**Hand-over note: mobile palletizer for a contract packer**

The customer packs short runs on lines that move every few weeks. Fixed palletizing cells stand idle half the time, and people stack by hand in between. They want a laser-guided vehicle carrying a six-axis arm with a carton clamp. It drives to a line, stacks a pallet, and moves on. We expect to build 20 a year.

**What it handles**
- Cartons and bales up to 100 kg, 350 to 500 mm wide.
- Pallets of 1,200 × 1,000 and 1,200 × 800 mm, standing on the floor 300 mm ahead of the vehicle, stacked to 1.6 m.
- Goods must stay gripped if the power fails.

**Where it works**
- Dry, heated hall with a concrete floor that has dips of up to 8 mm.
- Aisles are 3.0 m wide. The pallet bays open off their sides, and there is nowhere to turn round.
- With the arm stowed: at most 3.2 m long, 2.3 m wide and 3.1 m high, lifting points included.
- The floor permits a machine of 5.5 t.
- It comes off the lorry by crane.

**Duty**
- Travel at 0.9 m/s or more.
- Four hours' work between charges, with no supply lead or air hose to the machine.
- People walk in the same aisles. Stop functions must reach PL d, category 3, to ISO 13849-1.
- The customer's own fitters will look after it. They have spanners, a hoist and a forklift, but no robot specialist, so they want to exchange units and not repair them.

**Our side**
We have the usual means of a special-machine builder: machining, fabrication, sheet metal, painting and electrical assembly. Around us are foundries, forges, moulders, extruders, gear cutters, heat treaters and dealers in drives, pneumatics and controls.

**Design reasoning**

## What tips the machine

I plan for 4.5 t, or 44 kN. With 100 kg at full reach the arm brings about 12 kNm of tilting moment, and about 23 kNm in an emergency stop. Both are estimates still to be tested.

On its wheels the vehicle cannot take that. The drive wheels take 2 × 9.3 = 19 kN of it on the centreline. The casters stand 612 mm out and can swing 50 mm inward, so a side can lift at (44 − 19) × 0.56 = 14 kNm. Four jacks at 715 mm raise this to 44 × 0.715 = 31 kNm, once the wheels hang clear of the floor. The jacks therefore lift 25 mm: the wheels follow 10 mm down, and with the feet in 8 mm dips 25 − 10 − 8 = 7 mm stay clear. A lift of 10 mm would leave 16 kN on the wheels even on a flat floor, and the vehicle would tip at (44 − 16) × 0.715 = 20 kNm. In the dips it would rise only 2 mm, leave 18 kN on them and tip at (44 − 18) × 0.715 = 19 kNm. Both are below the emergency stop's 23. The arm therefore works only on the jacks, and the vehicle drives only with the arm stowed. The safety controller enforces both.

## Layout

| Choice | Taken | Weighed | Why the other loses |
|---|---|---|---|
| Footing | four 40 kN electric jacks | working on the wheels | 14 kNm against 23 |
| Arm's place | 855 ahead of the middle | mid-length | with a pallet endways, the wrist over the far top carton is 2,320 out and 815 up from the shoulder, 2,460 in all; the links reach 2,375 |
| Travel | two steered drive wheels | fixed pair, steering by speed difference | it must turn to shift sideways, and the body sweeps 3.27 m in a 3.0 m aisle |
| Shoulder | motor and gas balancer | motor alone | 9.9 kNm of load against 5.6 rated |
| Clamp force | tandem cylinders | single 63 mm cylinders | 1.75 kN a jaw holds 100 kg only 1.8 times over before friction losses |

With the arm ahead, the same wrist position lies 1,680 from the shoulder. The nearest lies 680 away at mid-height, and the folded elbow reaches in to about 630. The cabinet fills the rear 900 mm.

To stow, the first axis turns the arm back over the cabinet with the forearm level. The jaw tips then lie 15 mm beyond the rear bumper.

## Frame and pedestal

The frame is a welded box: 10 mm floor, 15 mm outer walls and 10 mm webs, under a 20 mm screwed deck. Floor and deck are in halves to fit our laser. Two 25 mm bars under the deck take eight of the pedestal's 18 screws, so the tilting moment goes into the webs and not into the deck alone.

Four 60 mm posts carry the crane eyes. If two take everything, 22 kN on a 172 mm lever gives 179 MPa.

## Wheels that keep their grip

Each drive wheel hangs on two posts with two springs: 2 × 60 N/mm × 67 mm = 8 kN, and 9.3 kN on the floor with the module's own weight. An 8 mm dip costs 1 kN.

The 9.5 Nm traction motor gives 430 Nm through 50:1, or 2.5 kN at the 175 mm radius. Steering on the spot needs at most 0.6 × 9.3 kN × 60 mm = 335 Nm, against 500 rated.

## Six axes

| Axis | Load, estimated | Rated | Motor and ratio | Reducer |
|---|---|---|---|---|
| 1 | acceleration only | 4.1 kNm | 26 Nm, 233:1 | 5 kNm |
| 2 | 9.9 − 6.6 = 3.3 kNm lying forward | 5.6 | 26 Nm, 257:1 | 6 |
| 3 | 4.5 kNm | 5.6 | 26 Nm, 257:1 | 5.6 |
| 4 | 1.0 kNm | 1.2 | 8 Nm, 175:1 | 1.3 |
| 5 | 1.1 kNm | 1.3 | 8 Nm, 198:1 | 1.3 |
| 6 | off-centre goods | 0.7 | 8 Nm, 126:1 | 0.8 |

The balancer's 25 kN acts on a 262 mm lever when the link arm lies forward: 6.6 kNm. At half lean it gives much less, so the shoulder's load there is still to be worked out before release, and tested; above 5.6 kNm the balancer needs a higher charge. The first reducer's bearings take 20 kNm of tilting, and 39 in a stop.

Motors 4 and 5 sit behind the elbow and drive through long tubes, which keeps their weight off the wrist. Motor 6 lies inside the forearm. All six motors have brakes that close without current.

## Clamp

Each jaw closes with 2 × 2,916 mm² × 0.6 MPa = 3.5 kN, or 3.1 after friction. At a friction of 0.5 the two hold 100 kg three times over. Below 0.16 it slips, so the friction of the customer's cartons and bales has to be measured. Two racks on one pinion centre the jaws, and check valves shut the air in if power or pressure fails.

## Materials and processes at 20 a year

| Pieces | Material | Process | What it asks of the shape |
|---|---|---|---|
| Frame, deck, pedestal | S235 | laser or plasma, welded or screwed | flat plates; threads made in jigs |
| Skirts, panels | DC01, 2 mm | laser or punch, fold | open bends, one thickness |
| Cabinet frame | S235 box tube | sawn, welded | square ends |
| Base, column, link arm, wrist housing, swing body | ductile iron | sand cast, machined | 4 mm stock, places to clamp |
| Forearm | A356 | sand cast, machined | 10 mm walls, steel under the elbow's screws |
| Gear case, wrist cover | 6061-T6 | turned | round outlines |
| Gripper plates and bars | 6061-T6 | sawn or laser cut, drilled | standard flats |
| Arm's spur gears | 16MnCr5 | hobbed, carburised, ground | room for the grinding wheel |
| Arm's tubes, sleeves, cross shafts | 42CrMo4 | sawn or turned, most ground | plain diameters |

Forgings or die castings would need tools that 20 sets a year cannot use. Motors, reducers, bearings, bevel pairs, rails, cylinders, jacks, casters, slewing rings, controllers and safety devices are bought.

## Power and moving leads

An 80 V, 400 Ah battery feeds the wheels and jacks directly, and the arm's controller and compressor through a 20 kVA inverter.

The harness rises through the hollow first axis, inside a fixed tube of 79 mm bore. A bracket carries it round the balancer and into the link arm. At the elbow it lies in a 1.1 m loop. The gripper's air line and lead run in a conduit from a spring reel, through four sliding guides, outside the wrist.

## Building and servicing it

1. Weld and paint the frame; fit jacks, casters, drive modules, battery and electrical units.
2. Fit skirts, bumper, deck and pedestal.
3. Build the arm aside, since the base's reducer screws go in from below. Lower it onto two pins and fit eight M24 bolts.
4. Fit the controller, inverter and cabinet, then the gripper.

The electrical units under the deck come out through the side walls' openings, behind the skirts. The battery comes out downward on its tray, so the fitters must hoist the machine first. They must then set it down on four stands, supplied with it and made for the 5.5 t that the floor permits, before anyone reaches beneath, and hold the battery on the forklift while its screws come out. The fitters' hoist has to be checked for the same load before release.

Each stand is a 100 mm box tube of S235 with 5 mm walls, 500 mm high, on a 250 mm square foot. A pin on its 120 mm square head enters a hole in the floor plate beside a side wall, 740 mm ahead of or behind the middle, so the wall's edge bears the load. If two stands take everything, 27 kN on 120 × 15 mm gives 15 MPa. The heads leave 1,360 mm between them for the 1,230 mm tray; the feet leave only 1,230, so the forks must carry it above them. The bumper's underside is then 485 mm up, and the battery, 340 mm high with its tray, passes beneath it on the forks.

## Check against the brief

The stands and the spare motors for axes 1 and 6 are delivered loose, so the model leaves them out.

| Target | Verdict |
|---|---|
| 100 kg | met on rated torques at full reach; the shoulder at half lean, axis 5's reducer rating and the goods' friction to be tested |
| 350 to 500 mm wide | met: 300 to 600 |
| Pallets, 1.6 m stack | met on reach; paths between cartons to be tested |
| Grip without power | to be tested for leakage |
| 8 mm dips | met: 10 mm of wheel travel, and on the jacks the wheels hang 7 mm clear |
| 3.0 m aisle | met in size: both wheels steer to 90°, and sideways about 75 mm stay free at each end; driving that close to be tested |
| 3.2 × 2.3 × 3.1 m | met: about 2.85 × 2.03 × 2.78, over harness and eyes |
| 5.5 t | 4.5 t estimated; to be weighed |
| Crane lift | posts at 179 MPa, eyes at 2.3 of 3.2 t, on upright slings only; the spreader for these isn't in the model yet, and the posts' 42CrMo4 must be ordered quenched and tempered, since at 60 mm it then yields at 650 MPa, 3.6 times their stress; welds to be tested by a proof load |
| 0.9 m/s | met: 3 kW / 9.5 Nm = 316 rad/s, and 316 / 50 × 0.175 m = 1.1 m/s |
| Four hours | to be tested; 80% of 32 kWh allows 6.4 kW on average |
| No lead or hose | met: battery and compressor aboard |
| PL d, category 3 | to be tested by validation |
| People in the same aisles | open: scanners and sensing edges stop wheels and arm, but 75 mm at the ends lets nobody past; the customer must say whether an aisle can be closed while it drives there |
| Fitters exchange units | missed on axis 6, the rest to be tested; motors unscrew, but a new arm motor needs its axis mastered, and axis 6's comes out only with the wrist and gear case. Either the forearm gets an opening for that motor, or the customer must agree to exchange all three as one unit. The motors of axes 1 and 6 need a pinion or sleeve shrunk on, so each machine comes with a spare of both that already has it; axis 1's 65 mm pinion passes the 84 mm hole under its motor |
| 20 a year | met: no piece needs volume tooling |

Weak spots that stay open:
- Axis 5's reducer has a 148 mm body, small for 1.3 kNm; its maker must confirm the rating, or the wrist needs room for a larger one.
- The first axis's end buffers take 230 J. That relies on monitoring, which holds the arm to 20°/s near its limits.
- Each blade with its pad is 23 mm thick and leaves a gap between cartons.
- The inner rails have only 0.04 mm of room in their grooves.
- The wrist housing's heavy places may hold small voids; I will section the first casting.
- The deck's cut edges have no chamfer and need breaking by hand.

design.py (build123d, millimetres) builds the pieces and their assembly, and ends with product, the parts list, where each made piece names the folder of its shop programs. Its other words: bodies: what moves as one, the first standing still; joins: how the copies of a body hold; joints: a tree, each at 0 in the pose drawn; stops: copies that meet at the end of a range; loops: pins that close a linkage; couples: gears, screws, belts and cables; followers: pushed along until they touch; rolls: how it runs on the floor; springs: their two ends; cables: drawn only; order: each copy with the way it comes from, and how far; show: about six seconds of the product at work; along: threaded on before the wire is fixed; pushed: stays until it is moved on; yearly: how many are made in a year; spec: the ratings, loads, sizes and flows of such a product; drives: what moves each axis; tools: tool points with their payload. Part 1 of 7:

FILE: design.py
"""Mobile palletizer: a six-axis arm with a carton clamp on a laser-guided vehicle. The vehicle's front is -x."""
import math
from collections import defaultdict, namedtuple
from contextlib import contextmanager
from functools import cache

from build123d import *


# ---- Vehicle
HALF_L, HALF_W, CORNER = 1365, 915, 70
CLEARANCE, SKIRT_TOP, RECESS = 40, 350, 110
DECK_TOP, DECK_T = 520, 20
SHEET, BEND_R = 2, 2
FLOOR_Z, FLOOR_T, WALL_T, WEB_T = 55, 10, 15, 10
WEB_Y, CROSS_X = 320, 620  # inner faces of the long webs, middle of the cross webs
SEAM_X = 620
WALL_X, WALL_Y = HALF_L - RECESS - SHEET, HALF_W - RECESS - SHEET
FLOOR_TOP, DECK_Z = FLOOR_Z + FLOOR_T, DECK_TOP - DECK_T
BUMPER_H, BUMPER_T, RAIL_Z = 40, 25, 60
BAND_SCREW_Z, EYE_X, EYE_Z = 440, 855, 422
STOP_Z, LAMP_Z = 280, 180
LID_D = 250

# ---- Running gear
DRIVE_X, WHEEL_R, WHEEL_W = 1000, 175, 120
CASTER_X, CASTER_Y, CASTER_H, CASTER_R, CASTER_TRAIL = 957, 612, 270, 100, 50
SHELF_T, FORK_Z, FORK_T, CHEEK_Y = 20, 310, 20, 70
CARRIER_Z, CARRIER_T, SPRING_TRAVEL = 375, 25, 10
POST_X, POST_Y, POST_D, POST_PAD_T, PAD_FACING, CAP_T = 192, 272, 40, 23, 2, 10
PAD_TOP = FLOOR_TOP + POST_PAD_T
GUIDE_D, GUIDE_BORE, GUIDE_Z, GUIDE_L = 60, 41, PAD_TOP + SPRING_TRAVEL, 345
POST_L, BUSH_D, BUSH_L = GUIDE_L + 2 * SPRING_TRAVEL, 44, 40  # wrapped bushes to ISO 3547
SPRING_X, SPRING_Y, SPRING_TOP, SPRING_PAD_T = 197, 279, 325, 20
SPRING_D, SPRING_WIRE, SPRING_COILS, SPRING_FREE, SPRING_L = 70, 11, 12, 267, 200
SEAT_FLANGE, SEAT_SPIGOT, SEAT_THREAD = 12, 150, 30
STEER_MODULE, STEER_PINION, STEER_RING = 3, 20, 110
STEER_Y = STEER_MODULE * (STEER_PINION + STEER_RING) / 2
HUB_RATIO = 50
JACK_X, JACK_Y, JACK_Z, JACK_SHELF_T = 1165, 715, 316, 25  # the shelves' undersides
JACK_CLEAR, JACK_LIFT = 45, 25  # a foot's height when it is drawn up, and how far it lifts the vehicle

# ---- Cabinet
CAB_X, CAB_TOP, TUBE, TUBE_WALL = 465, 1585, 40, 5
DUCT_X, DUCT_W, DUCT_H = -305, 460, 280
LOUVRE_W, LOUVRE_H, LOUVRE_PITCH = 20, 9, 30
CONTROLLER_X, CONTROLLER_Y = 1270, -445

# ---- Arm
ARM_X, FOOT_Z = -855, 620
A2_OUT, A2_UP, LINK, A4_UP, FOREARM, FLANGE = 330, 645, 1150, 115, 1220, 215
BASE_H, FOOT_HALF, FOOT_T = 275, 375, 35
COLUMN_Z = 355  # the column's flange above the foot
A2_Z = A2_UP - COLUMN_Z
A1_SEAT, A2_SEAT, A2_FACE, A3_SEAT, A3_FACE = 97, 26, 62, 97, 122  # motor seats and reducer faces
A1_MODULE, A1_PINION, A1_WHEEL = 2.5, 24, 100
A1_MOTOR_X = A1_MODULE * (A1_PINION + A1_WHEEL) / 2
TAIL_END, TAIL_TOP, PIVOT_X, PIVOT_Z, EYE_Y = 520, 300, 470, 240, 250
LEVER = (270, -17)  # the balancer's eye on the link arm, at dead centre when that stands upright
MOTOR_WALL, NOSE, CASE_WALL, CASE_END, NECK = -145, 680, 760, 835, 905  # stations ahead of axis 3
WRIST_MODULE, WRIST_PINION, WRIST_WHEEL = 2, 18, 70
SHAFT_R = WRIST_MODULE * (WRIST_PINION + WRIST_WHEEL) / 2
SIDE_GEAR, SIDE_IDLER = 20, 46
CROSS_AHEAD = WRIST_MODULE * (SIDE_GEAR + SIDE_IDLER)
HEAD_R, HEAD_FACE, A5_OUT, SIDE_Y, A6_FACE = 92, 56, 105, 58, 175
NECK_R, A5_RANGE = 52, 125
A1_RATIO, A2_RATIO, A3_RATIO, A4_RATIO, A5_RATIO, A6_RATIO = 56, 257, 257, 45, 51, 126
STOCK = 4  # machining stock on castings
SEAT, SEAT_PLAY = 4, 0.08  # depth and play of the seat that centres a reducer's output
CLAMP_HOLE = 6.6  # holds a large piece on the machine's table
PRESS = 0.02  # interference of a press fit, on the radius
O_RING, O_GROOVE = 2.5, (2, 3.4)  # cord, and its groove's depth and width: squeezed by a fifth
K5, M5, N7 = 0.008, 0.012, 0.012  # of a bearing on its shaft, on a motor's pinion, and in its housing
R6, DIAMOND_PLAY, DIAMOND_SINK = {6: 0.02, 10: 0.025, 20: 0.035}, 0.1, 1  # a diamond pin's shank over its size, its head under it, and how far the shank lies below the face
SHRINK = {12: 0.004, 20: 0.02, 25: 0.02, 32: 0.04, 40: 0.04, 119: 0.08}  # off the bore of a keyed hub, by its shaft; shafts of 12 and 25 add K5. Listed as pressed, but slid on at 170 C, which spares the bearings
BACKLASH = 0.06  # of the module, on each gear
GEAR_CASE, GEAR_HRC, GEAR_GRADE = 0.24, 60, 6  # the arm's spur gears: carburised to this share of the module, and their flanks ground to this grade of ISO 1328

# ---- Gripper; stations ahead of the tool flange
SPOOL_L, SQUARE_T, RING_L, BACK_T = 118, 30, 42, 20
BACK_AT = SPOOL_L + SQUARE_T + RING_L
FRONT_AT, RAIL_SEAT = BACK_AT + BACK_T, 1.5
RAIL_AT = FRONT_AT - RAIL_SEAT
RAIL_W, RAIL_H, BLOCK_H, RAIL_L = 28, 26, 45, 960  # profile rail guide, size 30 to ISO 12090-1, with slim, high carriages
BAR_W, BAR_T, SHIM_T = 60, 25, 12
JAW_AT = RAIL_AT + BLOCK_H + BAR_T + SHIM_T
RAIL_ROWS = (183, 47, -47, -183)
JAW_H, JAW_DEPTH, JAW_FOOT, JAW_T, PAD_T = 490, 205, 30, 20, 3
OPENING, OPENING_MIN, OPENING_MAX = 520, 300, 600
CYLINDER_ROW, RACK_MODULE, RACK_PINION = 115, 2, 20

# ---- Standard parts
PITCH = {3: 0.5, 4: 0.7, 5: 0.8, 6: 1, 8: 1.25, 10: 1.5, 12: 1.75, 14: 1.5, 16: 2, 20: 2.5, 24: 3}
PLUG_M, PLUG_L = 14, 10  # oil plugs to DIN 906, with a fine thread
CLEAR = {3: 3.4, 4: 4.5, 5: 5.5, 6: 6.6, 8: 9, 10: 11, 12: 13.5, 16: 17.5, 20: 22, 24: 25}
COARSE = {5: 5.8, 10: 12}  # ISO 273 coarse, for screws that stand far apart
CAP_HEAD = {3: 5.5, 4: 7, 5: 8.5, 6: 10, 8: 13, 10: 16, 12: 18, 16: 24, 20: 30}
BUTTON_HEAD = {3: (5.7, 1.65), 4: (7.6, 2.2), 5: (9.5, 2.75), 6: (10.5, 3.3), 8: (14, 4.4)}
HEX_HEAD = {16: (24, 10), 24: (36, 15)}
SOCKET = {3: 2.5, 4: 3, 5: 4, 6: 5, 8: 6, 10: 8, 12: 10, 16: 14, 20: 17}
PANEL_NUTS = {16: (1, 20, 4), 22: (1, 27, 5), 50: (1.5, 57, 7)}  # pitch, across flats, height
SINK = 2.24  # ISO 10642 head over thread diameter
KEYS = {12: (4, 4, 2.5), 20: (6, 6, 3.5), 25: (6, 4, 2.5), 32: (10, 8, 5), 40: (8, 5, 3), 119: (14, 6, 3)}  # by shaft: width, height, depth in the shaft; DIN 6885-1, and small low keys to DIN 6885-3 on the hollow shafts
CIRCLIPS = {12: (11.5, 1.1, 1), 35: (37, 1.6, 1.5), 47: (49.5, 1.85, 1.75)}  # DIN 471 on the shaft, DIN 472 in the bores: the groove's diameter and width, the ring's thickness
DOWEL_L, DIAMOND_LAND = {6: 16, 10: 24, 20: 50}, {6: 1, 10: 1.5, 20: 2.5}  # by diameter: a pin's length, and the width of a diamond pin's two lands
BEARINGS = {"6001": (12, 17.1, 28, 8), "6004": (20, 27, 42, 12), "6005": (25, 32, 47, 12), "3202": (15, 22, 35, 16), "61809": (45, 50, 58, 7)}


# ================================================================ Drawing aids
WAYS = {"+X": (1, 0, 0), "-X": (-1, 0, 0), "+Y": (0, 1, 0), "-Y": (0, -1, 0), "+Z": (0, 0, 1), "-Z": (0, 0, -1)}
CUT = Mode.SUBTRACT


def polar(r, angle, centre=(0, 0)):
    return centre[0] + r * math.cos(math.radians(angle)), centre[1] + r * math.sin(math.radians(angle))


def ring(pcd, count, start=0, centre=(0, 0)):
    return [polar(pcd / 2, start + 360 * k / count, centre) for k in range(count)]


def clusters(pcd, offsets, start=0):
    """Four like groups of holes on a pitch circle."""
    return [polar(pcd / 2, start + 90 * k + a) for k in range(4) for a in offsets]


def corners(a, b, centre=(0, 0)):
    return [(centre[0] + i * a, centre[1] + j * b) for i in (-1, 1) for j in (-1, 1)]


def point(way, at, p=(0, 0)):
    """A point on the face that looks along way; p holds its other two coordinates, in the order x, y, z."""
    return Vector({"X": (at, p[0], p[1]), "Y": (p[0], at, p[1]), "Z": (p[0], p[1], at)}[way[1]])


def spot(way, at, p=(0, 0), spin=0):
    """A frame on that face, with z out of it."""
    across = {"+X": (0, 1, 0), "-X": (0, -1, 0)}.get(way, (1, 0, 0))
    return Plane(point(way, at, p), across, WAYS[way]).location * Rot(0, 0, spin)


def outline(points):
    """A closed outline; a third number rounds that corner."""
    with BuildSketch() as sketch:
        Polygon(*[p[:2] for p in points], align=None)
        for p in points:
            if len(p) > 2 and p[2]:
                fillet(sketch.vertices().sort_by_distance((p[0], p[1], 0))[0], p[2])
    return sketch.sketch


def oblong(a0, a1, b0, b1, r=0):
    return outline([(a0, b0, r), (a1, b0, r), (a1, b1, r), (a0, b1, r)])


def octagon(a, b, cut):
    """A rectangle of half sides a and b with its corners cut."""
    return outline([(a, cut - b), (a, b - cut), (a - cut, b), (cut - a, b), (-a, b - cut), (-a, cut - b), (cut - a, -b), (a - cut, -b)])


def disc(d, centre=(0, 0), bore=0):
    with BuildSketch() as sketch:
        with Locations(centre):
            Circle(d / 2)
            if bore:
                Circle(bore / 2, mode=CUT)
    return sketch.sketch


def egg(c0, r0, c1, r1):
    """Two circles and their common tangents."""
    lean = math.degrees(math.atan2(c1[1] - c0[1], c1[0] - c0[0]))
    wrap = math.degrees(math.acos((r0 - r1) / math.dist(c0, c1)))
    a, b, c, d = polar(r0, lean + wrap, c0), polar(r0, lean - wrap, c0), polar(r1, lean - wrap, c1), polar(r1, lean + wrap, c1)
    with BuildSketch() as sketch:
        with BuildLine():
            ThreePointArc(a, polar(r0, lean + 180, c0), b)
            Line(b, c)
            ThreePointArc(c, polar(r1, lean, c1), d)
            Line(d, a)
        make_face()
    return sketch.sketch


def smooth(points):
    """A closed, flowing outline through the points."""
    return Face(Wire([Edge.make_spline([Vector(p) for p in points], periodic=True, parameters=list(range(len(points) + 1)))]))


def oval(half, low, high, full_low=2, full_high=2):
    """A section about a = 0, from b = low to high; full: 2 is an ellipse, 4 nearly square."""
    points = []
    for k in range(24):
        c, s = polar(1, 15 * k)
        n = full_high if s > 0 else full_low
        reach = (abs(c) ** n + abs(s) ** n) ** (-1 / n)
        points.append((half * c * reach, (low + high) / 2 + (high - low) / 2 * s * reach))
    return smooth(points)


def station(axis, at, shape):
    """The shape stood square to an axis; it is drawn in the other two coordinates."""
    return {"X": Plane.YZ.offset(at), "Y": Plane.XZ.offset(-at), "Z": Plane.XY.offset(at)}[axis] * shape


def prism(axis, start, end, shape, mode=Mode.ADD):
    return extrude(station(axis, start, shape), end - start, dir=WAYS["+" + axis], mode=mode)


def block(x0, x1, y0, y1, z0, z1, mode=Mode.ADD, r=0):
    return prism("Z", z0, z1, oblong(x0, x1, y0, y1, r), mode)


def turn(profile, axis="Z", centre=(0, 0), mode=Mode.ADD):
    """Revolves (radius, station) corners about an axis through centre."""
    across = (0, 0, 1) if axis == "X" else (1, 0, 0)
    origin, along = point("+" + axis, 0, centre), Vector(WAYS["+" + axis])
    return revolve(Plane(origin, across, Vector(across).cross(along)) * outline(profile), Axis(origin, along), mode=mode)


def flow(axis, sections, mode=Mode.ADD, ruled=False):
    """A body lofted through (station, outline) pairs."""
    return loft([station(axis, at, shape) for at, shape in sections], ruled=ruled, mode=mode)


def tube_profile(bore, d, z0, z1, edge=0):
    if not edge:
        return [(bore / 2, z0), (d / 2, z0), (d / 2, z1), (bore / 2, z1)]
    return [(bore / 2, z0), (d / 2 - edge, z0), (d / 2, z0 + edge), (d / 2, z1 - edge), (d / 2 - edge, z1), (bore / 2, z1)]


def sink(way, at, points, profile, mode=CUT):
    """Takes a round tool of that (radius, height) profile out at each point."""
    tool = Solid.revolve(Face(Wire.make_polygon([(r, 0, z) for r, z in profile])), 360, Axis.Z)
    add([tool.moved(spot(way, at, p)) for p in points], mode=mode)


def holes(way, at, points, d, depth):
    """Plain holes that come with the blank: cut by the laser, cored, or part of a bought piece."""
    sink(way, at, points, [(0, 0), (d / 2, 0), (d / 2, -depth), (0, -depth)])


def studs(way, at, points, d, height):
    sink(way, at, points, [(0, 0), (d / 2, 0), (d / 2, height), (0, height)], Mode.ADD)


# ---- Machined features
def drill(way, at, points, d, depth, blind=False, countersink=0, reamed=False):
    mouth = [(countersink / 2, 0), (d / 2, (d - countersink) / 2)] if countersink else [(d / 2, 0)]
    sink(way, at, points, [(0, 0), *mouth, (d / 2, -depth), (0, -depth - 0.3 * d * blind)])


def thread_profile(m, depth, through):
    """A thread at its major diameter; a blind one has three pitches of core hole below it."""
    core, deep = (m - PITCH[m]) / 2, depth + 3 * PITCH[m]
    below = [(0, -depth)] if through else [(core, -depth), (core, -deep), (0, -deep - 0.6 * core)]
    return [(0, 0), (m / 2, 0), (m / 2, -depth), *below]


def tap(way, at, points, m, depth, through=False):
    sink(way, at, points, thread_profile(m, depth, through))


def slant(at, r, angle, centre=(0, 0), axis="Y"):
    """A frame at r from an axis along y or z, with z pointing away from it."""
    return Plane(point("+" + axis, at, polar(r, angle, centre)), WAYS["+" + axis], point("+" + axis, 0, polar(1, angle))).location


def slant_tap(place, m, depth, through=False):
    """A thread that goes in against the z of a frame."""
    with BuildPart(mode=Mode.PRIVATE) as tool:
        sink("+Z", 0, [(0, 0)], thread_profile(m, depth, through), Mode.ADD)
    add(tool.part.moved(place), mode=CUT)


def clamp_holes(way, clamps):
    for at, depth, p in clamps:
        drill(way, at, [p], CLAMP_HOLE, depth)


def bore(way, at, points, d, depth, cored=0, lead=0.5):
    """A round seat with a flat floor and a lead-in; cored is the hole that is there before."""
    mouth = [(d / 2 + lead, 0), (d / 2, -lead)] if lead else [(d / 2, 0)]
    sink(way, at, points, [(0, 0), *mouth, (d / 2, -depth), (0, -depth)])


def groove(way, at, points, size):
    """For a circlip in a bore of that size; at is the face of the bearing that it holds."""
    d, width, _ = CIRCLIPS[size]
    sink(way, at, points, [(0, 0), (d / 2, 0), (d / 2, width), (0, width)])


def skim(way, at, shape, stock=STOCK):
    """Faces the casting down to at, inside the shape."""
    extrude(station(way[1], at, shape), stock + 1, dir=WAYS[way], mode=CUT)


def pocket(way, at, shape, depth):
    extrude(station(way[1], at, shape), -depth, dir=WAYS[way], mode=CUT)


def keyseat(d, start, end):
    """The seat of a round-ended key in a shaft along z."""
    width, _, depth = KEYS[d]
    extrude(station("X", d / 2 - depth, egg((0, start + width / 2), width / 2, (0, end - width / 2), width / 2)), depth + 1, dir=(1, 0, 0), mode=CUT)


def keyway(d, start, end, side=1):
    """A broached keyway in a hub along z."""
    width, height, depth = KEYS[d]
    block(*sorted((0, side * (d / 2 - depth + height + 0.3))), -width / 2, width / 2, start, end, CUT)


def key_on(d, start, end):
    """A key, as it sits in a shaft along z."""
    width, height, depth = KEYS[d]
    prism("X", d / 2 - depth, d / 2 - depth + height, egg((0, start + width / 2), width / 2, (0, end - width / 2), width / 2))


def gear_outline(module, count):
    """Involute teeth of 20 degrees, one of them centred on +x."""
    pitch, backlash = module * count / 2, BACKLASH * module
    base, tip, root = pitch * math.cos(math.radians(20)), pitch + module, pitch - 1.25 * module
    involute = lambda r: math.tan(a := math.acos(min(base / r, 1))) - a
    half = lambda r: math.degrees((math.pi * module / 2 - backlash) / (2 * pitch) + involute(pitch) - involute(r))
    foot = max(base, root)
    radii = (foot, (foot + tip) / 2, tip)
    edges = []
    for k in range(count):
        a, b = 360 * k / count, 360 * (k + 1) / count
        rise, fall = [polar(r, a - half(r)) for r in radii], [polar(r, a + half(r)) for r in radii[::-1]]
        edges += [Edge.make_three_point_arc(*rise), Edge.make_line(rise[-1], fall[0]), Edge.make_three_point_arc(*fall)]
        gap = [fall[-1], polar(root, a + half(foot)), polar(root, b - half(foot)), polar(foot, b - half(foot))]
        edges += [Edge.make_line(p, q) for p, q in zip(gap, gap[1:]) if math.dist(p, q) > 1e-6]
    return Face(Wire(edges))


def teeth(module, count, start, end):
    """Hobs teeth into a blank along z."""
    rim = Face(Wire.make_circle(module * (count + 4) / 2), [gear_outline(module, count).outer_wire()])
    prism("Z", start, end, rim, CUT)


def in_mesh(count, spin, toward, other):
    """How far a gear of other teeth is turned to mesh with one of count teeth, from which it lies toward that angle."""
    return toward + 180 - (180 - (toward - spin) * count) / other


# ---- Sheet metal
def bent(points, t=SHEET, r=BEND_R):
    """The section of a sheet that follows the points, with its metal to their left."""
    ways = [(Vector(b) - Vector(a)).normalized() for a, b in zip(points, points[1:])]
    face, back = [], []
    for k, p in enumerate(points):
        a, b = ways[max(k - 1, 0)], ways[min(k, len(ways) - 1)]
        shift = Vector(-a.Y - b.Y, a.X + b.X) * (t / (1 + a.dot(b)))
        left, fold = a.cross(b).Z > 0, 0 < k < len(ways)
        face.append((*p, fold * (r + t * left)))
        back.append((p[0] + shift.X, p[1] + shift.Y, fold * (r + t * (not left))))
    return outline(face + back[::-1])


def louvres(way, at, points, length):
    """Hoods punched outward from the face at, open downward; points are their middles."""
    w, h = LOUVRE_W / 2, LOUVRE_H
    hood = Solid.make_loft([Wire.make_polygon([(-length / 2, -w, 0), (length / 2, -w, 0), (length / 2, w, 0), (-length / 2, w, 0)]),
                            Wire.make_polygon([(h - length / 2, -w, h), (length / 2 - h, -w, h), (length / 2 - h, 0.01 - w, h), (h - length / 2, 0.01 - w, h)])], ruled=True)
    frames = [spot(way, at, p, 180 * (way == "+Y")) for p in points]
    add([hood.moved(f) for f in frames])
    add([hood.moved(f * Pos(0, 0, -SHEET)) for f in frames], mode=CUT)


# ================================================================ Standard parts
@cache
def make_screw(standard, m, length):
    with BuildPart() as screw:
        tip = [(0, -length), (m / 2 - 0.5, -length), (m / 2, 0.5 - length)]
        if standard == "ISO4762":
            head, top = CAP_HEAD[m] / 2, m
            turn([*tip, (m / 2, 0), (head, 0), (head, 0.9 * m), (head - 0.1 * m, m), (0, m)])
        elif standard == "ISO7380":
            head, top = BUTTON_HEAD[m][0] / 2, BUTTON_HEAD[m][1]
            turn([*tip, (m / 2, 0), (head, 0), (head, 0.15 * top), (0.85 * head, 0.5 * top), (0.42 * head, top), (0, top)])
        elif standard == "ISO10642":
            head, top = SINK * m / 2, 0
            turn([*tip, (m / 2, m / 2 - head), (head, 0), (0, 0)])
        elif standard == "ISO4026":
            top = 0
            turn([*tip, (m / 2, 0), (0, 0)])
        else:
            turn([*tip, (m / 2, 0), (0, 0)])
            prism("Z", 0, HEX_HEAD[m][1], hexagon(HEX_HEAD[m][0]))
        if standard != "ISO4017":
            prism("Z", top - 0.4 * m, top, hexagon(SOCKET[m] * {"ISO4762": 1, "ISO4026": 0.6}.get(standard, 0.75)), CUT)
    return screw.part


def hexagon(across):
    return outline(ring(across / math.cos(math.radians(30)), 6))


@cache
def make_round(bore_d, d, length, edge=0):
    """Washers, dowels, standoffs and other plain rings."""
    with BuildPart() as part:
        turn(tube_profile(bore_d, d, 0, length, edge))
    return part.part


def make_diamond_pin(d):
    """Its round shank lies below z = 0; its head bears along y, and is relieved along x"""
    shank, head, half, edge, land = (d + R6[d]) / 2, (d - DIAMOND_PLAY) / 2, DOWEL_L[d] / 2, d / 10, DIAMOND_LAND[d] / 2
    slope = math.tan(math.radians(30))
    apex = math.sqrt(head ** 2 - land ** 2) + land / slope
    with BuildPart() as pin:
        turn([(0, 0), (head, 0), (head, half - edge), (head - edge, half), (0, half)])
        prism("Z", 0, half, outline([(apex * slope, 0), (0, apex), (-apex * slope, 0), (0, -apex)]), Mode.INTERSECT)
        turn([(0, -half), (shank - edge, -half), (shank, edge - half), (shank, 0), (0, 0)])
    return pin.part


@cache
def make_nut(m, across, height):
    with BuildPart() as nut:
        prism("Z", 0, height, hexagon(across))
        holes("+Z", height, [(0, 0)], m, height)
    return nut.part


GROMMET_HOLE, NUT_HOLE, NUT_L = 20, 6.4, 4.5


def make_press_nut():
    """Clinched into a sheet from behind; the sheet's face is z = 0."""
    r = NUT_HOLE / 2 + PRESS
    with BuildPart() as nut:
        turn([(2.5, 0), (r, 0), (r, -SHEET), (4.35, -SHEET), (4.35, -NUT_L), (2.5, -NUT_L)])
    return nut.part


@cache
def make_grommet(hole, t, bore_d):
    r, lip = hole / 2, hole / 2 + 1
    with BuildPart() as grommet:
        turn([(bore_d / 2, 3), (lip, 3, 1), (lip, 0), (r, 0), (r, -t), (lip, -t), (r - 1, -t - 3), (bore_d / 2, -t - 3)])
    return grommet.part


@cache
def make_edge_grommet(w, h, r, t):  # a rubber channel round a cable way's edge
    rim = lambda by: oblong(-w / 2 - by, w / 2 + by, -h / 2 - by, h / 2 + by, r and r + by)
    with BuildPart() as grommet:
        prism("Z", 0, 2, rim(5))
        prism("Z", -t, 0, rim(0))
        prism("Z", -t - 2, -t, rim(1))
        prism("Z", -t - 2, 2, rim(-3), CUT)
    return grommet.part


@cache
def make_key(d, length):
    with BuildPart() as key:
        key_on(d, 0, length)
    return key.part


@cache
def make_circlip(size):
    d, _, t = CIRCLIPS[size]
    with BuildPart() as clip:
        prism("Z", 0, t, dog(*((d / 2, d / 2 + 2.1) if d < size else (0.44 * d, d / 2)), 15, 345))
    return clip.part


def make_seal(shaft, seat, width, press=0.15):
    """A radial seal; its lip is drawn into the shaft by an eighth of its section."""
    r, outside = shaft / 2, seat / 2 + press
    lip = r - (seat - shaft) / 16
    with BuildPart() as seal:
        turn([(r + 0.01, 0), (outside - 0.5, 0), (outside, 0.5), (outside, width - 0.5), (outside - 0.5, width), (r + 0.01, width), (lip, 0.7 * width), (lip, 0.3 * width)])
    return seal.part


def face_groove(d, side):
    """For an O-ring in the face z = 0; the metal lies on that side of it."""
    depth, width = O_GROOVE
    turn(tube_profile(d - width, d + width, *sorted((0, side * depth))), mode=CUT)


def make_face_ring(d, side):
    with BuildPart() as o_ring:
        with Locations((0, 0, side * (O_GROOVE[0] - O_RING / 2))):
            Torus(d / 2, O_RING / 2)
    return o_ring.part


def make_oil_plug():
    with BuildPart() as plug:
        turn([(0, -PLUG_L), (PLUG_M / 2 - 0.5, -PLUG_L), (PLUG_M / 2, 0.5 - PLUG_L), (PLUG_M / 2, 0), (0, 0)])
        prism("Z", -5, 0, hexagon(7), CUT)
    return plug.part


GAUGE_REACH = 23  # from a gauge cartridge's seat to the rim in which its notch lies


def make_gauge():
    """A gauge cartridge under its cap: its feeler drops into a notch at the axis's zero."""
    with BuildPart() as gauge:
        turn([(0, 1 - GAUGE_REACH), (2, 3 - GAUGE_REACH), (2, -15), (5, -15), (5, 0), (8, 0), (8, 10, 2), (0, 10)])
    return gauge.part


@cache
def make_bearing(size, inner):
    d, race, outside, width = BEARINGS[size]
    return make_round(d, race, width) if inner else make_round(race + 0.1, outside, width, 0.3)


# ---- Servomotors in robot makers' frame sizes: the flange's face is z = 0, the shaft points along +z
Motor = namedtuple("Motor", "flange corner plate pilot bolt m shaft reach length")
BIG = Motor(180, 18, 20, 130, 68, 12, 32, 58, 290)
SMALL = Motor(120, 10, 12, 90, 46, 8, 20, 40, 260)
TRACTION = Motor(130, 10, 12, 90, 50, 8, 20, 40, 195)
MOTOR_ROOMS = {"front bearing": (0.03, 0.09), "stator": (0.13, 0.56), "rear bearing": (0.60, 0.66), "brake": (0.68, 0.80), "resolver": (0.84, 0.93)}  # shares of the length
FLANGE_RING, MOTOR_SEAL, MOTOR_SEAL_Z = 150, (47, 7), -5  # a main motor closes a gear room: an O-ring in its flange, and a seal on its shaft


def motor_room(size, name):
    """Bore, outside and the two ends of a part inside the motor."""
    a, b = MOTOR_ROOMS[name]
    outside = {"stator": 0.78, "brake": 0.64, "resolver": 0.44}.get(name, 0.42) * size.flange
    inside = 0.46 * size.flange + 1 if name == "stator" else size.shaft + (0.1 if "bearing" in name else 1)
    return inside, outside, -b * size.length, -a * size.length


@cache
def make_motor_case(size):
    half, length = size.flange / 2, size.length
    groove = 2 * size.bolt - 0.75 * CAP_HEAD[size.m] - 3  # keeps the flange screws in reach
    section = lambda a: octagon(a, a, max(2 * a - groove, 8))
    with BuildPart() as case:
        prism("Z", -size.plate, 0, octagon(half, half, size.corner))
        turn(tube_profile(0, size.pilot - 0.04, 0, 3.5, 0.5))
        if size is BIG:
            prism("Z", -0.6 * length, -size.plate, section(half - 10))
            prism("Z", -0.74 * length, -0.6 * length, section(half - 2))
            prism("Z", 8 - length, -0.74 * length, section(half - 14))
            turn(tube_profile(0, 112, -length, 10 - length, 2))
            turn(tube_profile(0, MOTOR_SEAL[0], MOTOR_SEAL_Z, 4), mode=CUT)
            face_groove(FLANGE_RING, -1)
        else:
            prism("Z", -0.82 * length, -size.plate, section(half - 2))
            turn([(0, -length), (half - 14, -length, 6), (half - 10, -0.82 * length), (0, -0.82 * length)])
        holes("+Z", 0, corners(size.bolt, size.bolt), CLEAR[size.m], size.plate)
        holes("+Z", 4, [(0, 0)], size.shaft + 1, 0.95 * length + 4)
        for name in MOTOR_ROOMS:
            turn(tube_profile(0, *motor_room(size, name)[1:]), mode=CUT)
        turn(tube_profile(0, 0.4 * size.flange, -0.6 * length, -0.09 * length), mode=CUT)
    return case.part


@cache
def make_motor_part(size, name):
    inside, outside, z0, z1 = motor_room(size, name)
    return make_round(inside, outside, z1 - z0)


@cache
def make_motor_rotor(size):
    r, drum, length = size.shaft / 2, 0.23 * size.flange, size.length
    front, rear = -0.09 * length - 0.05, -0.6 * length + 0.05
    with BuildPart() as rotor:
        turn([(0, size.reach), (r - 0.5, size.reach), (r, size.reach - 0.5), (r, front), (r + 3, front), (r + 3, -0.14 * length), (drum, -0.14 * length),
              (drum, -0.55 * length), (r + 3, -0.55 * length), (r + 3, rear), (r, rear), (r, -0.94 * length), (0, -0.94 * length)])
        key_on(size.shaft, size.reach - 30, size.reach - 3)
    return rotor.part


PLUGS = {"M23": (13, 20, 14, 72), "M40": (20, 30, 23, 100)}  # half of the flange, height of the axis, radius and reach


@cache
def make_motor_plug(size):
    """An angled socket with its plug; the lead leaves along +x."""
    half, height, r, reach = PLUGS[size]
    with BuildPart() as plug:
        block(-half, half, -half, half, 0, 4)
        studs("+Z", 4, [(0, 0)], 2 * r - 8, height - 6)
        turn([(0, -r), (r - 2, -r, 3), (r - 2, reach - 50), (r, reach - 50), (r, reach - 24), (r - 3, reach - 22), (r - 3, reach), (0, reach)], "X", (0, height))
    return plug.part


# ---- Cycloidal reducers: the output's face is z = 0, the case lies toward +z
Reducer = namedtuple("Reducer", "flange z0 z1 body pilot length output case_holes case_m out_holes out_m")
MAIN = Reducer(464, 50, 80, 380, 380, 115, 320, tuple(ring(420, 24, 7.5)), 12, tuple(ring(270, 12, 15)), 16)
ELBOW = Reducer(344, 23, 48, 280, 280, 90, 250, tuple(ring(314, 24, 7.5)), 10, tuple(clusters(222, (-21, -10.5, 0, 10.5, 21))), 12)
ROLL = Reducer(236, 45, 70, 196, 200, 85, 164, tuple(clusters(220, (-24, -12, 0, 12, 24))), 8, tuple(ring(138, 16, 11.25)), 8)
BEND = Reducer(184, 31, 49, 148, 148, 60, 120, tuple(ring(166, 12, 15)), 8, tuple(ring(96, 16, 11.25)), 10)
TWIST = Reducer(204, 22, 40, 170, 100, 55, 150, tuple(ring(187, 16, 11.25)), 8, tuple(ring(125, 6, 30)), 10)  # tool flange to ISO 9409-1-125-6-M10
TOOL_DOWEL, TOOL_PILOT = (62.5, 0), 80
BACK_WALL = 5
OUT_DOWELS = {MAIN: (10, (135, 0)), ELBOW: (10, polar(111, 33)), ROLL: (6, (69, 0)), BEND: (6, (32, 0))}  # diameter and place
GAUGE_ANGLES = {"A1": -35, "A2": 20, "A3": 115, "A4": 135, "A5": 270, "A6": 180}  # where each axis is mastered
RIM_PLUGS = {"A1": (90,), "A2": (90, 300), "A3": (90, 315)}  # oil plugs in the reducers' rims
WITH_O_RING = (MAIN, ELBOW, BEND, TWIST)  # on the pilot; the flange of ROLL, the side case and its lid take a liquid gasket
FACE_RINGS = {MAIN: FLANGE_RING, ELBOW: FLANGE_RING, ROLL: 100, BEND: 42}  # an O-ring in the output's face, inside its screws and its dowel
OUTPUT_WALL = 13  # the other outputs are closed


def carrier_end(size):
    return (size.length if size.pilot > size.output else size.z1) - BACK_WALL - 2


def main_bearing(size):
    """Bore, outside, width and the two stations of a reducer's angular-contact pair."""
    section, width = {MAIN: (30, 24), ELBOW: (15, 15)}.get(size, (10, round(carrier_end(size) / 6)))
    return size.output - section + 0.1, size.output + section, width, (14, carrier_end(size) - width - 2)


def notch(r, angle, z0, z1, depth=2):
    prism("Z", z0, z1, Rot(0, 0, angle) * outline([(r - depth, 0), (r + 1, -3), (r + 1, 3)]), CUT)


def rim_plugs(axis, size):
    return [slant((size.z0 + size.z1) / 2, size.flange / 2, angle, axis="Z") for angle in RIM_PLUGS.get(axis, ())]


@cache
def make_reducer_case(size, input_d, axis=None):
    inside, outside, width, stations = main_bearing(size)
    with BuildPart() as case:
        turn([(input_d / 2 + 0.05, size.length), (size.pilot / 2 - 1, size.length), (size.pilot / 2 - 0.03, size.length - 1), (size.pilot / 2 - 0.03, size.z1), (size.flange / 2, size.z1),
              (size.flange / 2, size.z0 + 1), (size.flange / 2 - 1, size.z0), (size.body / 2, size.z0), (size.body / 2, 6), (size.body / 2 - 1, 5), (size.output / 2 + 5, 5), (size.output / 2 + 5, 11),
              (size.output / 2 + 0.5, 11), (size.output / 2 + 0.5, carrier_end(size) + 1), (input_d / 2 + 6, carrier_end(size) + 1),
              (input_d / 2 + 6, size.length - BACK_WALL), (input_d / 2 + 0.05, size.length - BACK_WALL)])
        for z in stations:
            turn(tube_profile(0, outside, z, z + width), mode=CUT)
        holes("+Z", size.z1, size.case_holes, CLEAR[size.case_m], size.z1 - size.z0)
        if size in WITH_O_RING:
            turn(tube_profile(size.pilot - 2 * O_GROOVE[0], size.pilot, size.z1 + 2, size.z1 + 2 + O_GROOVE[1]), mode=CUT)
        for place in rim_plugs(axis, size):
            add([make_round(0, PLUG_M, 12).moved(place * Pos(0, 0, -12)), make_round(0, 8, reach := (size.flange - size.output) / 2).moved(place * Pos(0, 0, -reach))], mode=CUT)
        if size in (ROLL, TWIST):
            notch(size.body / 2, GAUGE_ANGLES[axis], 5, 7, 10)
        elif axis:
            notch(size.flange / 2, GAUGE_ANGLES[axis] * (1 if axis == "A1" else -1), size.z0, size.z1)
    return case.part


@cache
def make_reducer_output(size, input_d):
    inside, outside, width, stations = main_bearing(size)
    with BuildPart() as output:
        turn(tube_profile(input_d + 1, size.output, 0, carrier_end(size), 0.5))
        if size in FACE_RINGS:
            face_groove(FACE_RINGS[size], 1)
        else:
            turn(tube_profile(0, input_d + 2, 0, OUTPUT_WALL))
        for z in stations:
            turn(tube_profile(inside - 0.1, outside, z - 0.05, z + width + 0.05), mode=CUT)
        holes("-Z", 0, size.out_holes, size.out_m, 2 * size.out_m)
        if size is TWIST:
            holes("-Z", 0, [TOOL_DOWEL], 10, 12)
            holes("-Z", 0, [(0, 0)], TOOL_PILOT, 8)
            notch(size.output / 2, GAUGE_ANGLES["A6"], 0, 5)
        elif size in OUT_DOWELS:
            d, at = OUT_DOWELS[size]
            holes("-Z", 0, [at], d, DOWEL_L[d] / 2)
    return output.part


def collars(size, r):
    """An input shaft's outline where it is located on both sides of the case's back wall."""
    wall = size.length - BACK_WALL
    return [(r, wall - 1.5), (r + 3, wall - 1.5), (r + 3, wall - 0.05), (r, wall - 0.05), (r, size.length + 0.05), (r + 3, size.length + 0.05), (r + 3, size.length + 1)]


@cache
def make_reducer_input(size, input_d, bore_d, seat=0, seat_l=0):
    """With a seat, a gear is keyed on behind the case, and a solid shaft's key comes loose, for the shim; without one, it slips on the motor's shaft."""
    r = input_d / 2
    with BuildPart() as shaft:
        if seat:
            start, end = 9 if size in FACE_RINGS else OUTPUT_WALL + 1, size.length + 1 + seat_l
            turn([(bore_d / 2, start), (r, start), *collars(size, r), (seat / 2, size.length + 1), (seat / 2, end - 0.5), (seat / 2 - 0.5, end), (bore_d / 2, end)])
            (key_on if bore_d else keyseat)(round(seat), max(size.length + 2, end - 20), end - 1)
        else:
            turn([(0, -16), (r - 0.5, -16), (r, -15.5), *collars(size, r), (0, size.length + 1)])
            holes("-Z", -16, [(0, 0)], bore_d, 52)
            keyway(bore_d, -16, 36)
    return shaft.part


def make_reducer_bearing(size):
    return make_round(*main_bearing(size)[:3])


def make_reducer_seal(size):
    return make_seal(size.output, size.output + 10, 6, press=0)


def make_reducer_o_ring(size):
    with BuildPart() as o_ring:
        with Locations((0, 0, size.z1 + 2 + O_GROOVE[1] / 2)):
            Torus(size.pilot / 2 - O_GROOVE[0] + O_RING / 2, O_RING / 2)
    return o_ring.part


@cache
def make_mitre_gear(module, count, toe, back, bore_d, phase=0):
    """One of a bought, lapped pair of Zerol mitre gears, which only push apart; the apex is at the origin, and a tooth lies phase pitches from +x. The teeth are drawn straight"""
    pitch_r, hub, r = module * count / 2, bore_d / 2 + 7, (bore_d - SHRINK[bore_d]) / 2
    cone, share = pitch_r * math.sqrt(2), 0.7  # the cone distance, and the share of it at which the teeth begin
    on_cone = lambda h, s=1: (s * (pitch_r + h / math.sqrt(2)), s * (pitch_r - h / math.sqrt(2)))
    involute = lambda radius: math.tan(a := math.acos(min(cone * math.cos(math.radians(20)) / radius, 1))) - a
    half_gap = lambda h: (cone + h) * ((math.pi / 2 + BACKLASH) * module / (2 * cone) - involute(cone) + involute(cone + h))
    flank = [(h * module, half_gap(h * module)) for h in (-1.25, -0.5, 0, 0.5, 1.1)]
    section = lambda s: Wire.make_polygon([(on_cone(h, s)[0], s * w, on_cone(h, s)[1]) for h, w in flank + [(h, -w) for h, w in flank[::-1]]])
    gap, root, heel = Solid.make_loft([section(share - 0.05), section(1.05)], ruled=True), on_cone(-1.6 * module, share), on_cone(-1.8 * module)
    with BuildPart() as gear:
        turn([(r, toe), (hub - 2, toe), (hub - 2, root[1]), root, on_cone(module, share), on_cone(module), heel, (hub, heel[1]), (hub, back), (r, back)])
        add([gap.moved(Rot(0, 0, 360 * (k + phase + 0.5) / count)) for k in range(count)], mode=CUT)
        keyway(bore_d, toe, back)
    return gear.part


def output_seat(way, face, centre, size, cored):
    """Centres a reducer's output, whose face lies at that level."""
    bore(way, face + SEAT * (1 if way[0] == "+" else -1), [centre], size.output + SEAT_PLAY, SEAT, cored)


# ================================================================ Vehicle: welded frame
SIDE_RAIL_X = [-1200, -800, -400, 0, 400, 800, 1200]
END_RAIL_Y = [-750, -280, 280, 750]
BAND_X, BAND_Y = [-1150, -720, -450, 0, 450, 720, 1150], [-600, -300, 300, 600]
DECK_X, DECK_Y = [-935, -470, 0, 560, 935], [-700, -250, 250, 700]
STATIONS, STATION_Y, UNIT_FEET = [-450, -150, 150, 450], -560, corners(100, 80)
BATTERY_FEET = corners(575, 200)
TRAY_SCREWS = [(x, s * 365) for x in (-560, -280, 0, 280, 560) for s in (1, -1)]
WEB_CABLE_X, WEB_CABLE_Z, WEB_HOLE = [-720, -300, 300, 720], 420, 90
END_CABLE_Y, WALL_CABLE_Z, WALL_HOLE = (-450, 450), 260, 60
SAFETY_AT, SAFETY_FEET = (150, -722), corners(100, 35)
POSTS, SPRING_SPOTS = [(-POST_X, -POST_Y), (POST_X, POST_Y)], [(SPRING_X, -SPRING_Y), (-SPRING_X, SPRING_Y)]  # on the two diagonals of a wheel's bay, outside the swing of its motors
LIFT_D, SPIGOT_D, LIFT_OUT, BRACKET_Y = 60, 40, 126, 720  # a lifting post in the wall, in its bracket and outside; the bracket's inner face
ANCHOR_Y, ANCHOR_T = WEB_Y + WEB_T + 50, 25
ANCHOR_SCREWS = [(x, s * ANCHOR_Y) for x in (-335, -165, 5, 175) for s in (1, -1)]  # about the first axis
WALL_H = DECK_Z - FLOOR_TOP


def make_floor_half():
    """The deck and the floor are in halves, which fit the laser's table."""
    a, b, c = HALF_L - SHEET, HALF_W - SHEET, CORNER + 4
    with BuildPart() as floor:
        prism("Z", 0, FLOOR_T, outline([(-a, 0), (-a, c - b), (c - a, -b), (a - c, -b), (a, c - b), (a, 0)]))
        for x in (-DRIVE_X, DRIVE_X):  # a wheel comes out downward, with its cheek, hub and motor
            prism("Z", 0, FLOOR_T, Pos(x, 0) * octagon(210, 305, 110), CUT)
            holes("+Z", FLOOR_T, [(x - POST_X, -POST_Y)], 36, FLOOR_T)
            holes("+Z", FLOOR_T, [(x + SPRING_X, -SPRING_Y)], SPRING_D + 4, FLOOR_T)
        block(-600, 600, -280, 280, 0, FLOOR_T, CUT, r=20)  # and the battery, on its tray
        holes("+Z", FLOOR_T, [(-CASTER_X, -CASTER_Y), (CASTER_X, -CASTER_Y)], 340, FLOOR_T)
        for x in (-JACK_X, JACK_X):  # and each jack
            block(x - 69, x + 69, -JACK_Y - 69, 69 - JACK_Y, 0, FLOOR_T, CUT, r=8)
        tap("+Z", FLOOR_T, [(x + u, STATION_Y + v) for x in STATIONS for u, v in UNIT_FEET] + [(SAFETY_AT[0] + u, SAFETY_AT[1] + v) for u, v in SAFETY_FEET], 6, FLOOR_T, through=True)
        tap("+Z", FLOOR_T, [p for p in TRAY_SCREWS if p[1] < 0], 10, FLOOR_T, through=True)
        holes("+Z", FLOOR_T, [(-740, -765), (740, -765)], 22, FLOOR_T)  # for the pins of the stands, which bear under the side wall
        tap("-Y", -b, [(x, RAIL_Z - FLOOR_Z) for x in SIDE_RAIL_X], 5, 15)
        for way, x in (("-X", -a), ("+X", a)):
            tap(way, x, [(y, RAIL_Z - FLOOR_Z) for y in END_RAIL_Y if y < 0], 5, 15)
    return floor.part

def make_side_wall():
    with BuildPart() as wall:
        block(-WALL_X, WALL_X, 0, WALL_T, 0, WALL_H)
        for x in (-300, 300):  # the electrical units are changed through these, behind the side skirt
            prism("Y", 0, WALL_T, oblong(x - 260, x + 260, 15, 330, 30), CUT)
        holes("-Y", 0, [(x, EYE_Z - FLOOR_TOP) for x in (-EYE_X, EYE_X)], LIFT_D + 0.6, WALL_T)
        tap("-Y", 0, [(x, BAND_SCREW_Z - FLOOR_TOP) for x in BAND_X], 6, WALL_T, through=True)
        tap("+Z", WALL_H, [(x, WALL_T / 2) for x in sorted({s * x for x in DECK_X for s in (1, -1)})], 8, 18)
    return wall.part


def make_end_wall():
    half = WALL_Y - WALL_T
    with BuildPart() as wall:
        block(0, WALL_T, -half, half, 0, WALL_H)
        prism("X", 0, WALL_T, outline([(-230, 0), (230, 0), (230, 385, 40), (-230, 385, 40)]), CUT)  # the wheel's motors swing through, and a hand reaches the cheek's screws
        holes("-X", 0, [(y, WALL_CABLE_Z - FLOOR_TOP) for y in END_CABLE_Y], WALL_HOLE, WALL_T)
        tap("-X", 0, [(y, BAND_SCREW_Z - FLOOR_TOP) for y in BAND_Y], 6, WALL_T, through=True)
        tap("+Z", WALL_H, [(WALL_T / 2, y) for y in DECK_Y], 8, 18)
    return wall.part


def make_long_web():
    with BuildPart() as web:
        block(WALL_T - WALL_X, WALL_X - WALL_T, 0, WEB_T, 0, WALL_H)
        holes("-Y", 0, [(x, WEB_CABLE_Z - FLOOR_TOP) for x in WEB_CABLE_X], WEB_HOLE, WEB_T)
        for x in (-300, 300):
            prism("Y", 0, WEB_T, oblong(x - 220, x + 220, 70, 260, 60), CUT)
    return web.part


def cross_web(width):
    with BuildPart() as web:
        block(0, WEB_T, -width / 2, width / 2, 0, WALL_H)
        prism("X", 0, WEB_T, oblong(70 - width / 2, width / 2 - 70, 130, WALL_H - 50, 50), CUT)
    return web.part


BAY_W = WALL_Y - WALL_T - WEB_Y - WEB_T
BAY_Y = WEB_Y + WEB_T + BAY_W / 2
CASTER_BOLTS = corners(70, 52)


def make_middle_web():
    return cross_web(2 * WEB_Y)


def make_outer_web():
    return cross_web(BAY_W)


def make_caster_shelf():
    with BuildPart() as shelf:
        block(-110, 110, BAY_Y - CASTER_Y - BAY_W / 2, BAY_Y - CASTER_Y + BAY_W / 2, 0, SHELF_T)
        tap("+Z", SHELF_T, CASTER_BOLTS, 16, SHELF_T, through=True)
    return shelf.part


JACK_BOLTS = corners(48, 48)


def make_jack_shelf():
    """Welded into a corner of the walls."""
    half = WALL_Y - WALL_T - JACK_Y
    with BuildPart() as shelf:
        block(-half, half, -half, half, 0, JACK_SHELF_T)
        holes("+Z", JACK_SHELF_T, [(0, 0)], 90, JACK_SHELF_T)
        tap("+Z", JACK_SHELF_T, JACK_BOLTS, 12, JACK_SHELF_T, through=True)
    return shelf.part


def web_pad(y, t):
    """Reaches from a long web to what stands at y."""
    prism("Z", 0, t, outline([(-38, WEB_Y - y), (-38, -16), (-16, -38), (16, -38), (38, -16), (38, WEB_Y - y)]))


def make_post_pad():
    """Welded to the floor and the long web; all four are then faced in one plane."""
    with BuildPart() as pad:
        web_pad(POST_Y, POST_PAD_T + PAD_FACING)
        skim("+Z", POST_PAD_T, oblong(-50, 50, -50, 60), PAD_FACING)
        drill("+Z", POST_PAD_T, [(0, 0)], CLEAR[16], POST_PAD_T)
    return pad.part


def make_spring_pad():
    with BuildPart() as pad:
        web_pad(SPRING_Y, SPRING_PAD_T)
        holes("+Z", SPRING_PAD_T, [(0, 0)], 22, SPRING_PAD_T)
    return pad.part


def make_anchor_bar():
    """Takes the arm's tilting moment from the plinth's screws into the frame."""
    with BuildPart() as bar:
        block(WALL_T - WALL_X - ARM_X, -CROSS_X - WEB_T / 2 - ARM_X, -50, 50, 0, ANCHOR_T)
        tap("+Z", ANCHOR_T, [(x, 0) for x, y in ANCHOR_SCREWS if y > 0], 12, ANCHOR_T, through=True)
    return bar.part


def make_lifting_bracket():
    """Stands on a caster's shelf, from the outer web outward, and bears the inner end of a lifting post."""
    start, foot = CROSS_X + WEB_T / 2, CASTER_H + SHELF_T
    with BuildPart() as bracket:
        prism("Y", -WALL_T / 2, WALL_T / 2, outline([(0, 0), (CASTER_X + 110 - start, 0), (CASTER_X + 110 - start, 40), (EYE_X + 50 - start, 195, 40), (0, 195)]))
        holes("+Y", WALL_T / 2, [(EYE_X - start, EYE_Z - foot)], SPIGOT_D + 0.6, WALL_T)
    return bracket.part


def make_battery_tray():
    with BuildPart() as tray:
        block(-615, 615, -390, 390, 0, FLOOR_T, r=20)
        drill("-Z", 0, TRAY_SCREWS, CLEAR[10], FLOOR_T, countersink=SINK * 10)
        tap("+Z", FLOOR_T, BATTERY_FEET, 10, FLOOR_T, through=True)
    return tray.part


# ---- Deck and pedestal
PEDESTAL_SCREWS = corners(440, 300) + corners(300, 440) + [(0, -440), (0, 440)]
LID_AT, LID_SCREWS = (-CASTER_X, -CASTER_Y), ring(225, 4, 45)
CAB_FEET = [(CAB_X + SHEET + TUBE / 2, s * y) for y in (300, 700) for s in (1, -1)] + corners(170, HALF_W - SHEET - TUBE / 2, (880, 0))
SILL_FEET = [(HALF_L - SHEET - 1.5 * TUBE, y) for y in (200, 620)]
CONTROLLER_FEET = corners(250, 410, (CONTROLLER_X - 300, CONTROLLER_Y))
INVERTER_AT, AIR_AT = (720, 500), (1120, 520)
DECK_WAY, DECK_WAY_SIZE, EARTH_SCREWS = (568, 120), (80, 170, 30), [(535, 290), (535, 340), (1255, 110)]
INVERTER_FEET, AIR_FEET = corners(140, 275, INVERTER_AT), corners(110, 230, AIR_AT)
PLINTH_T, PAD_H, SEAT_T = 30, 40, 30


def deck_half(side):
    mine = lambda points: [p for p in points if p[1] * side > 0]
    with BuildPart() as deck:
        edge = [(-HALF_L, 0), (-HALF_L, HALF_W - CORNER), (CORNER - HALF_L, HALF_W), (HALF_L - CORNER, HALF_W), (HALF_L, HALF_W - CORNER), (HALF_L, 0)]
        prism("Z", 0, DECK_T, outline([(x, side * y) for x, y in edge][::-side]))
        drill("+Z", DECK_T, mine(deck_screws()), CLEAR[8], DECK_T, countersink=SINK * 8)
        tap("+Z", DECK_T, mine([(ARM_X + x, y) for x, y in PEDESTAL_SCREWS]), 12, DECK_T, through=True)
        drill("+Z", DECK_T, mine([(ARM_X + x, y) for x, y in ANCHOR_SCREWS]), CLEAR[12], DECK_T)
        holes("+Z", DECK_T, mine([(ARM_X + x, y) for x, y in FOOT_BOLTS]), 28, DECK_T)  # under the tips of the arm's bolts
        tap("+Z", DECK_T, mine(CAB_FEET + SILL_FEET + CONTROLLER_FEET + INVERTER_FEET + AIR_FEET), 8, DECK_T, through=True)
        if side < 0:
            holes("+Z", DECK_T, [LID_AT], 200, DECK_T)
            tap("+Z", DECK_T, [(LID_AT[0] + x, LID_AT[1] + y) for x, y in LID_SCREWS], 4, 10)
        else:
            (x, y), (w, h, r) = DECK_WAY, DECK_WAY_SIZE
            block(x - w / 2, x + w / 2, y - h / 2, y + h / 2, 0, DECK_T, CUT, r=r)
            tap("+Z", DECK_T, EARTH_SCREWS, 6, DECK_T, through=True)
    return deck.part


def deck_screws():
    return [(x, s * (WALL_Y - WALL_T / 2)) for x in DECK_X for s in (1, -1)] + [(s * (WALL_X - WALL_T / 2), y) for y in DECK_Y for s in (1, -1)]


def make_near_deck():
    return deck_half(-1)


def make_far_deck():
    return deck_half(1)


def make_service_lid():
    with BuildPart() as lid:
        turn(tube_profile(0, LID_D, 0, 4))
        drill("+Z", 4, LID_SCREWS, CLEAR[4], 4, countersink=SINK * 4)
    return lid.part


def make_plinth_plate():
    with BuildPart() as plate:
        prism("Z", 0, PLINTH_T, octagon(478, 478, 130))
        holes("+Z", PLINTH_T, [(0, 0)], 520, PLINTH_T)
        drill("+Z", PLINTH_T, PEDESTAL_SCREWS + ANCHOR_SCREWS, CLEAR[12], PLINTH_T, countersink=SINK * 12)
        tap("+Z", PLINTH_T, FOOT_BOLTS, 24, PLINTH_T, through=True)
    return plate.part


def make_plinth_pad():
    with BuildPart() as pad:
        prism("Z", 0, PAD_H, outline([(190, 260), (260, 190), (375, 190), (375, 280), (280, 375), (190, 375)]))
        drill("+Z", PAD_H, [p for p in FOOT_BOLTS if min(p) > 0], CLEAR[24], PAD_H)
    return pad.part


def make_seat_plate():
    with BuildPart() as plate:
        prism("Z", 0, SEAT_T, octagon(398, 398, 82))
        holes("+Z", SEAT_T, [(0, 0)], 520, SEAT_T)
        drill("+Z", SEAT_T, FOOT_BOLTS, CLEAR[24], SEAT_T)
        drill("+Z", SEAT_T, FOOT_PINS, 20, SEAT_T, reamed=True)
    return plate.part


# ---- Skirts: band, ledge and apron are folded from one sheet
def skirt_section(half):
    return bent([(RECESS - half, DECK_Z - 0.5), (RECESS - half, SKIRT_TOP), (-half, SKIRT_TOP), (-half, CLEARANCE)])


ISOLATOR_AT = (150, 150)  # on the far side


def side_skirt(fittings=()):
    with BuildPart() as skirt:
        prism("X", 1 - SEAM_X, SEAM_X - 1, skirt_section(HALF_W))
        holes("-Y", RECESS - HALF_W, [(x, BAND_SCREW_Z) for x in BAND_X if abs(x) < SEAM_X], CLEAR[6], SHEET)
        holes("-Y", -HALF_W, [(x, RAIL_Z) for x in SIDE_RAIL_X if abs(x) < SEAM_X], CLEAR[5], SHEET)
        for p in fittings:
            holes("-Y", -HALF_W, [p], 22.3, SHEET)
    return skirt.part


def make_side_skirt():
    return side_skirt()


def make_isolator_skirt():
    return side_skirt([(-ISOLATOR_AT[0], ISOLATOR_AT[1])])


def make_isolator_handle():  # its square shaft reaches the contactor box
    with BuildPart() as handle:
        block(-32, 32, -32, 32, 0, 6, r=5)
        studs("+Z", 6, [(0, 0)], 46, 6)
        block(-7, 7, -28, 28, 12, 24, r=4)
        studs("-Z", 0, [(0, 0)], 22, 12)
        block(-4, 4, -4, 4, UNIT_HALF - 20 - STATION_Y - HALF_W, -12)
    return handle.part


CHAMFER_AT = (HALF_L - CORNER / 2, CORNER / 2 - HALF_W)
SCANNER_AT, SCANNER_WAY = (1292, -842), (1215, -860)
SCANNER_EARS = [(-38, 0), (38, 0)]
SCANNER_SCREWS = [polar(x, 45, SCANNER_AT) for x, _ in SCANNER_EARS]
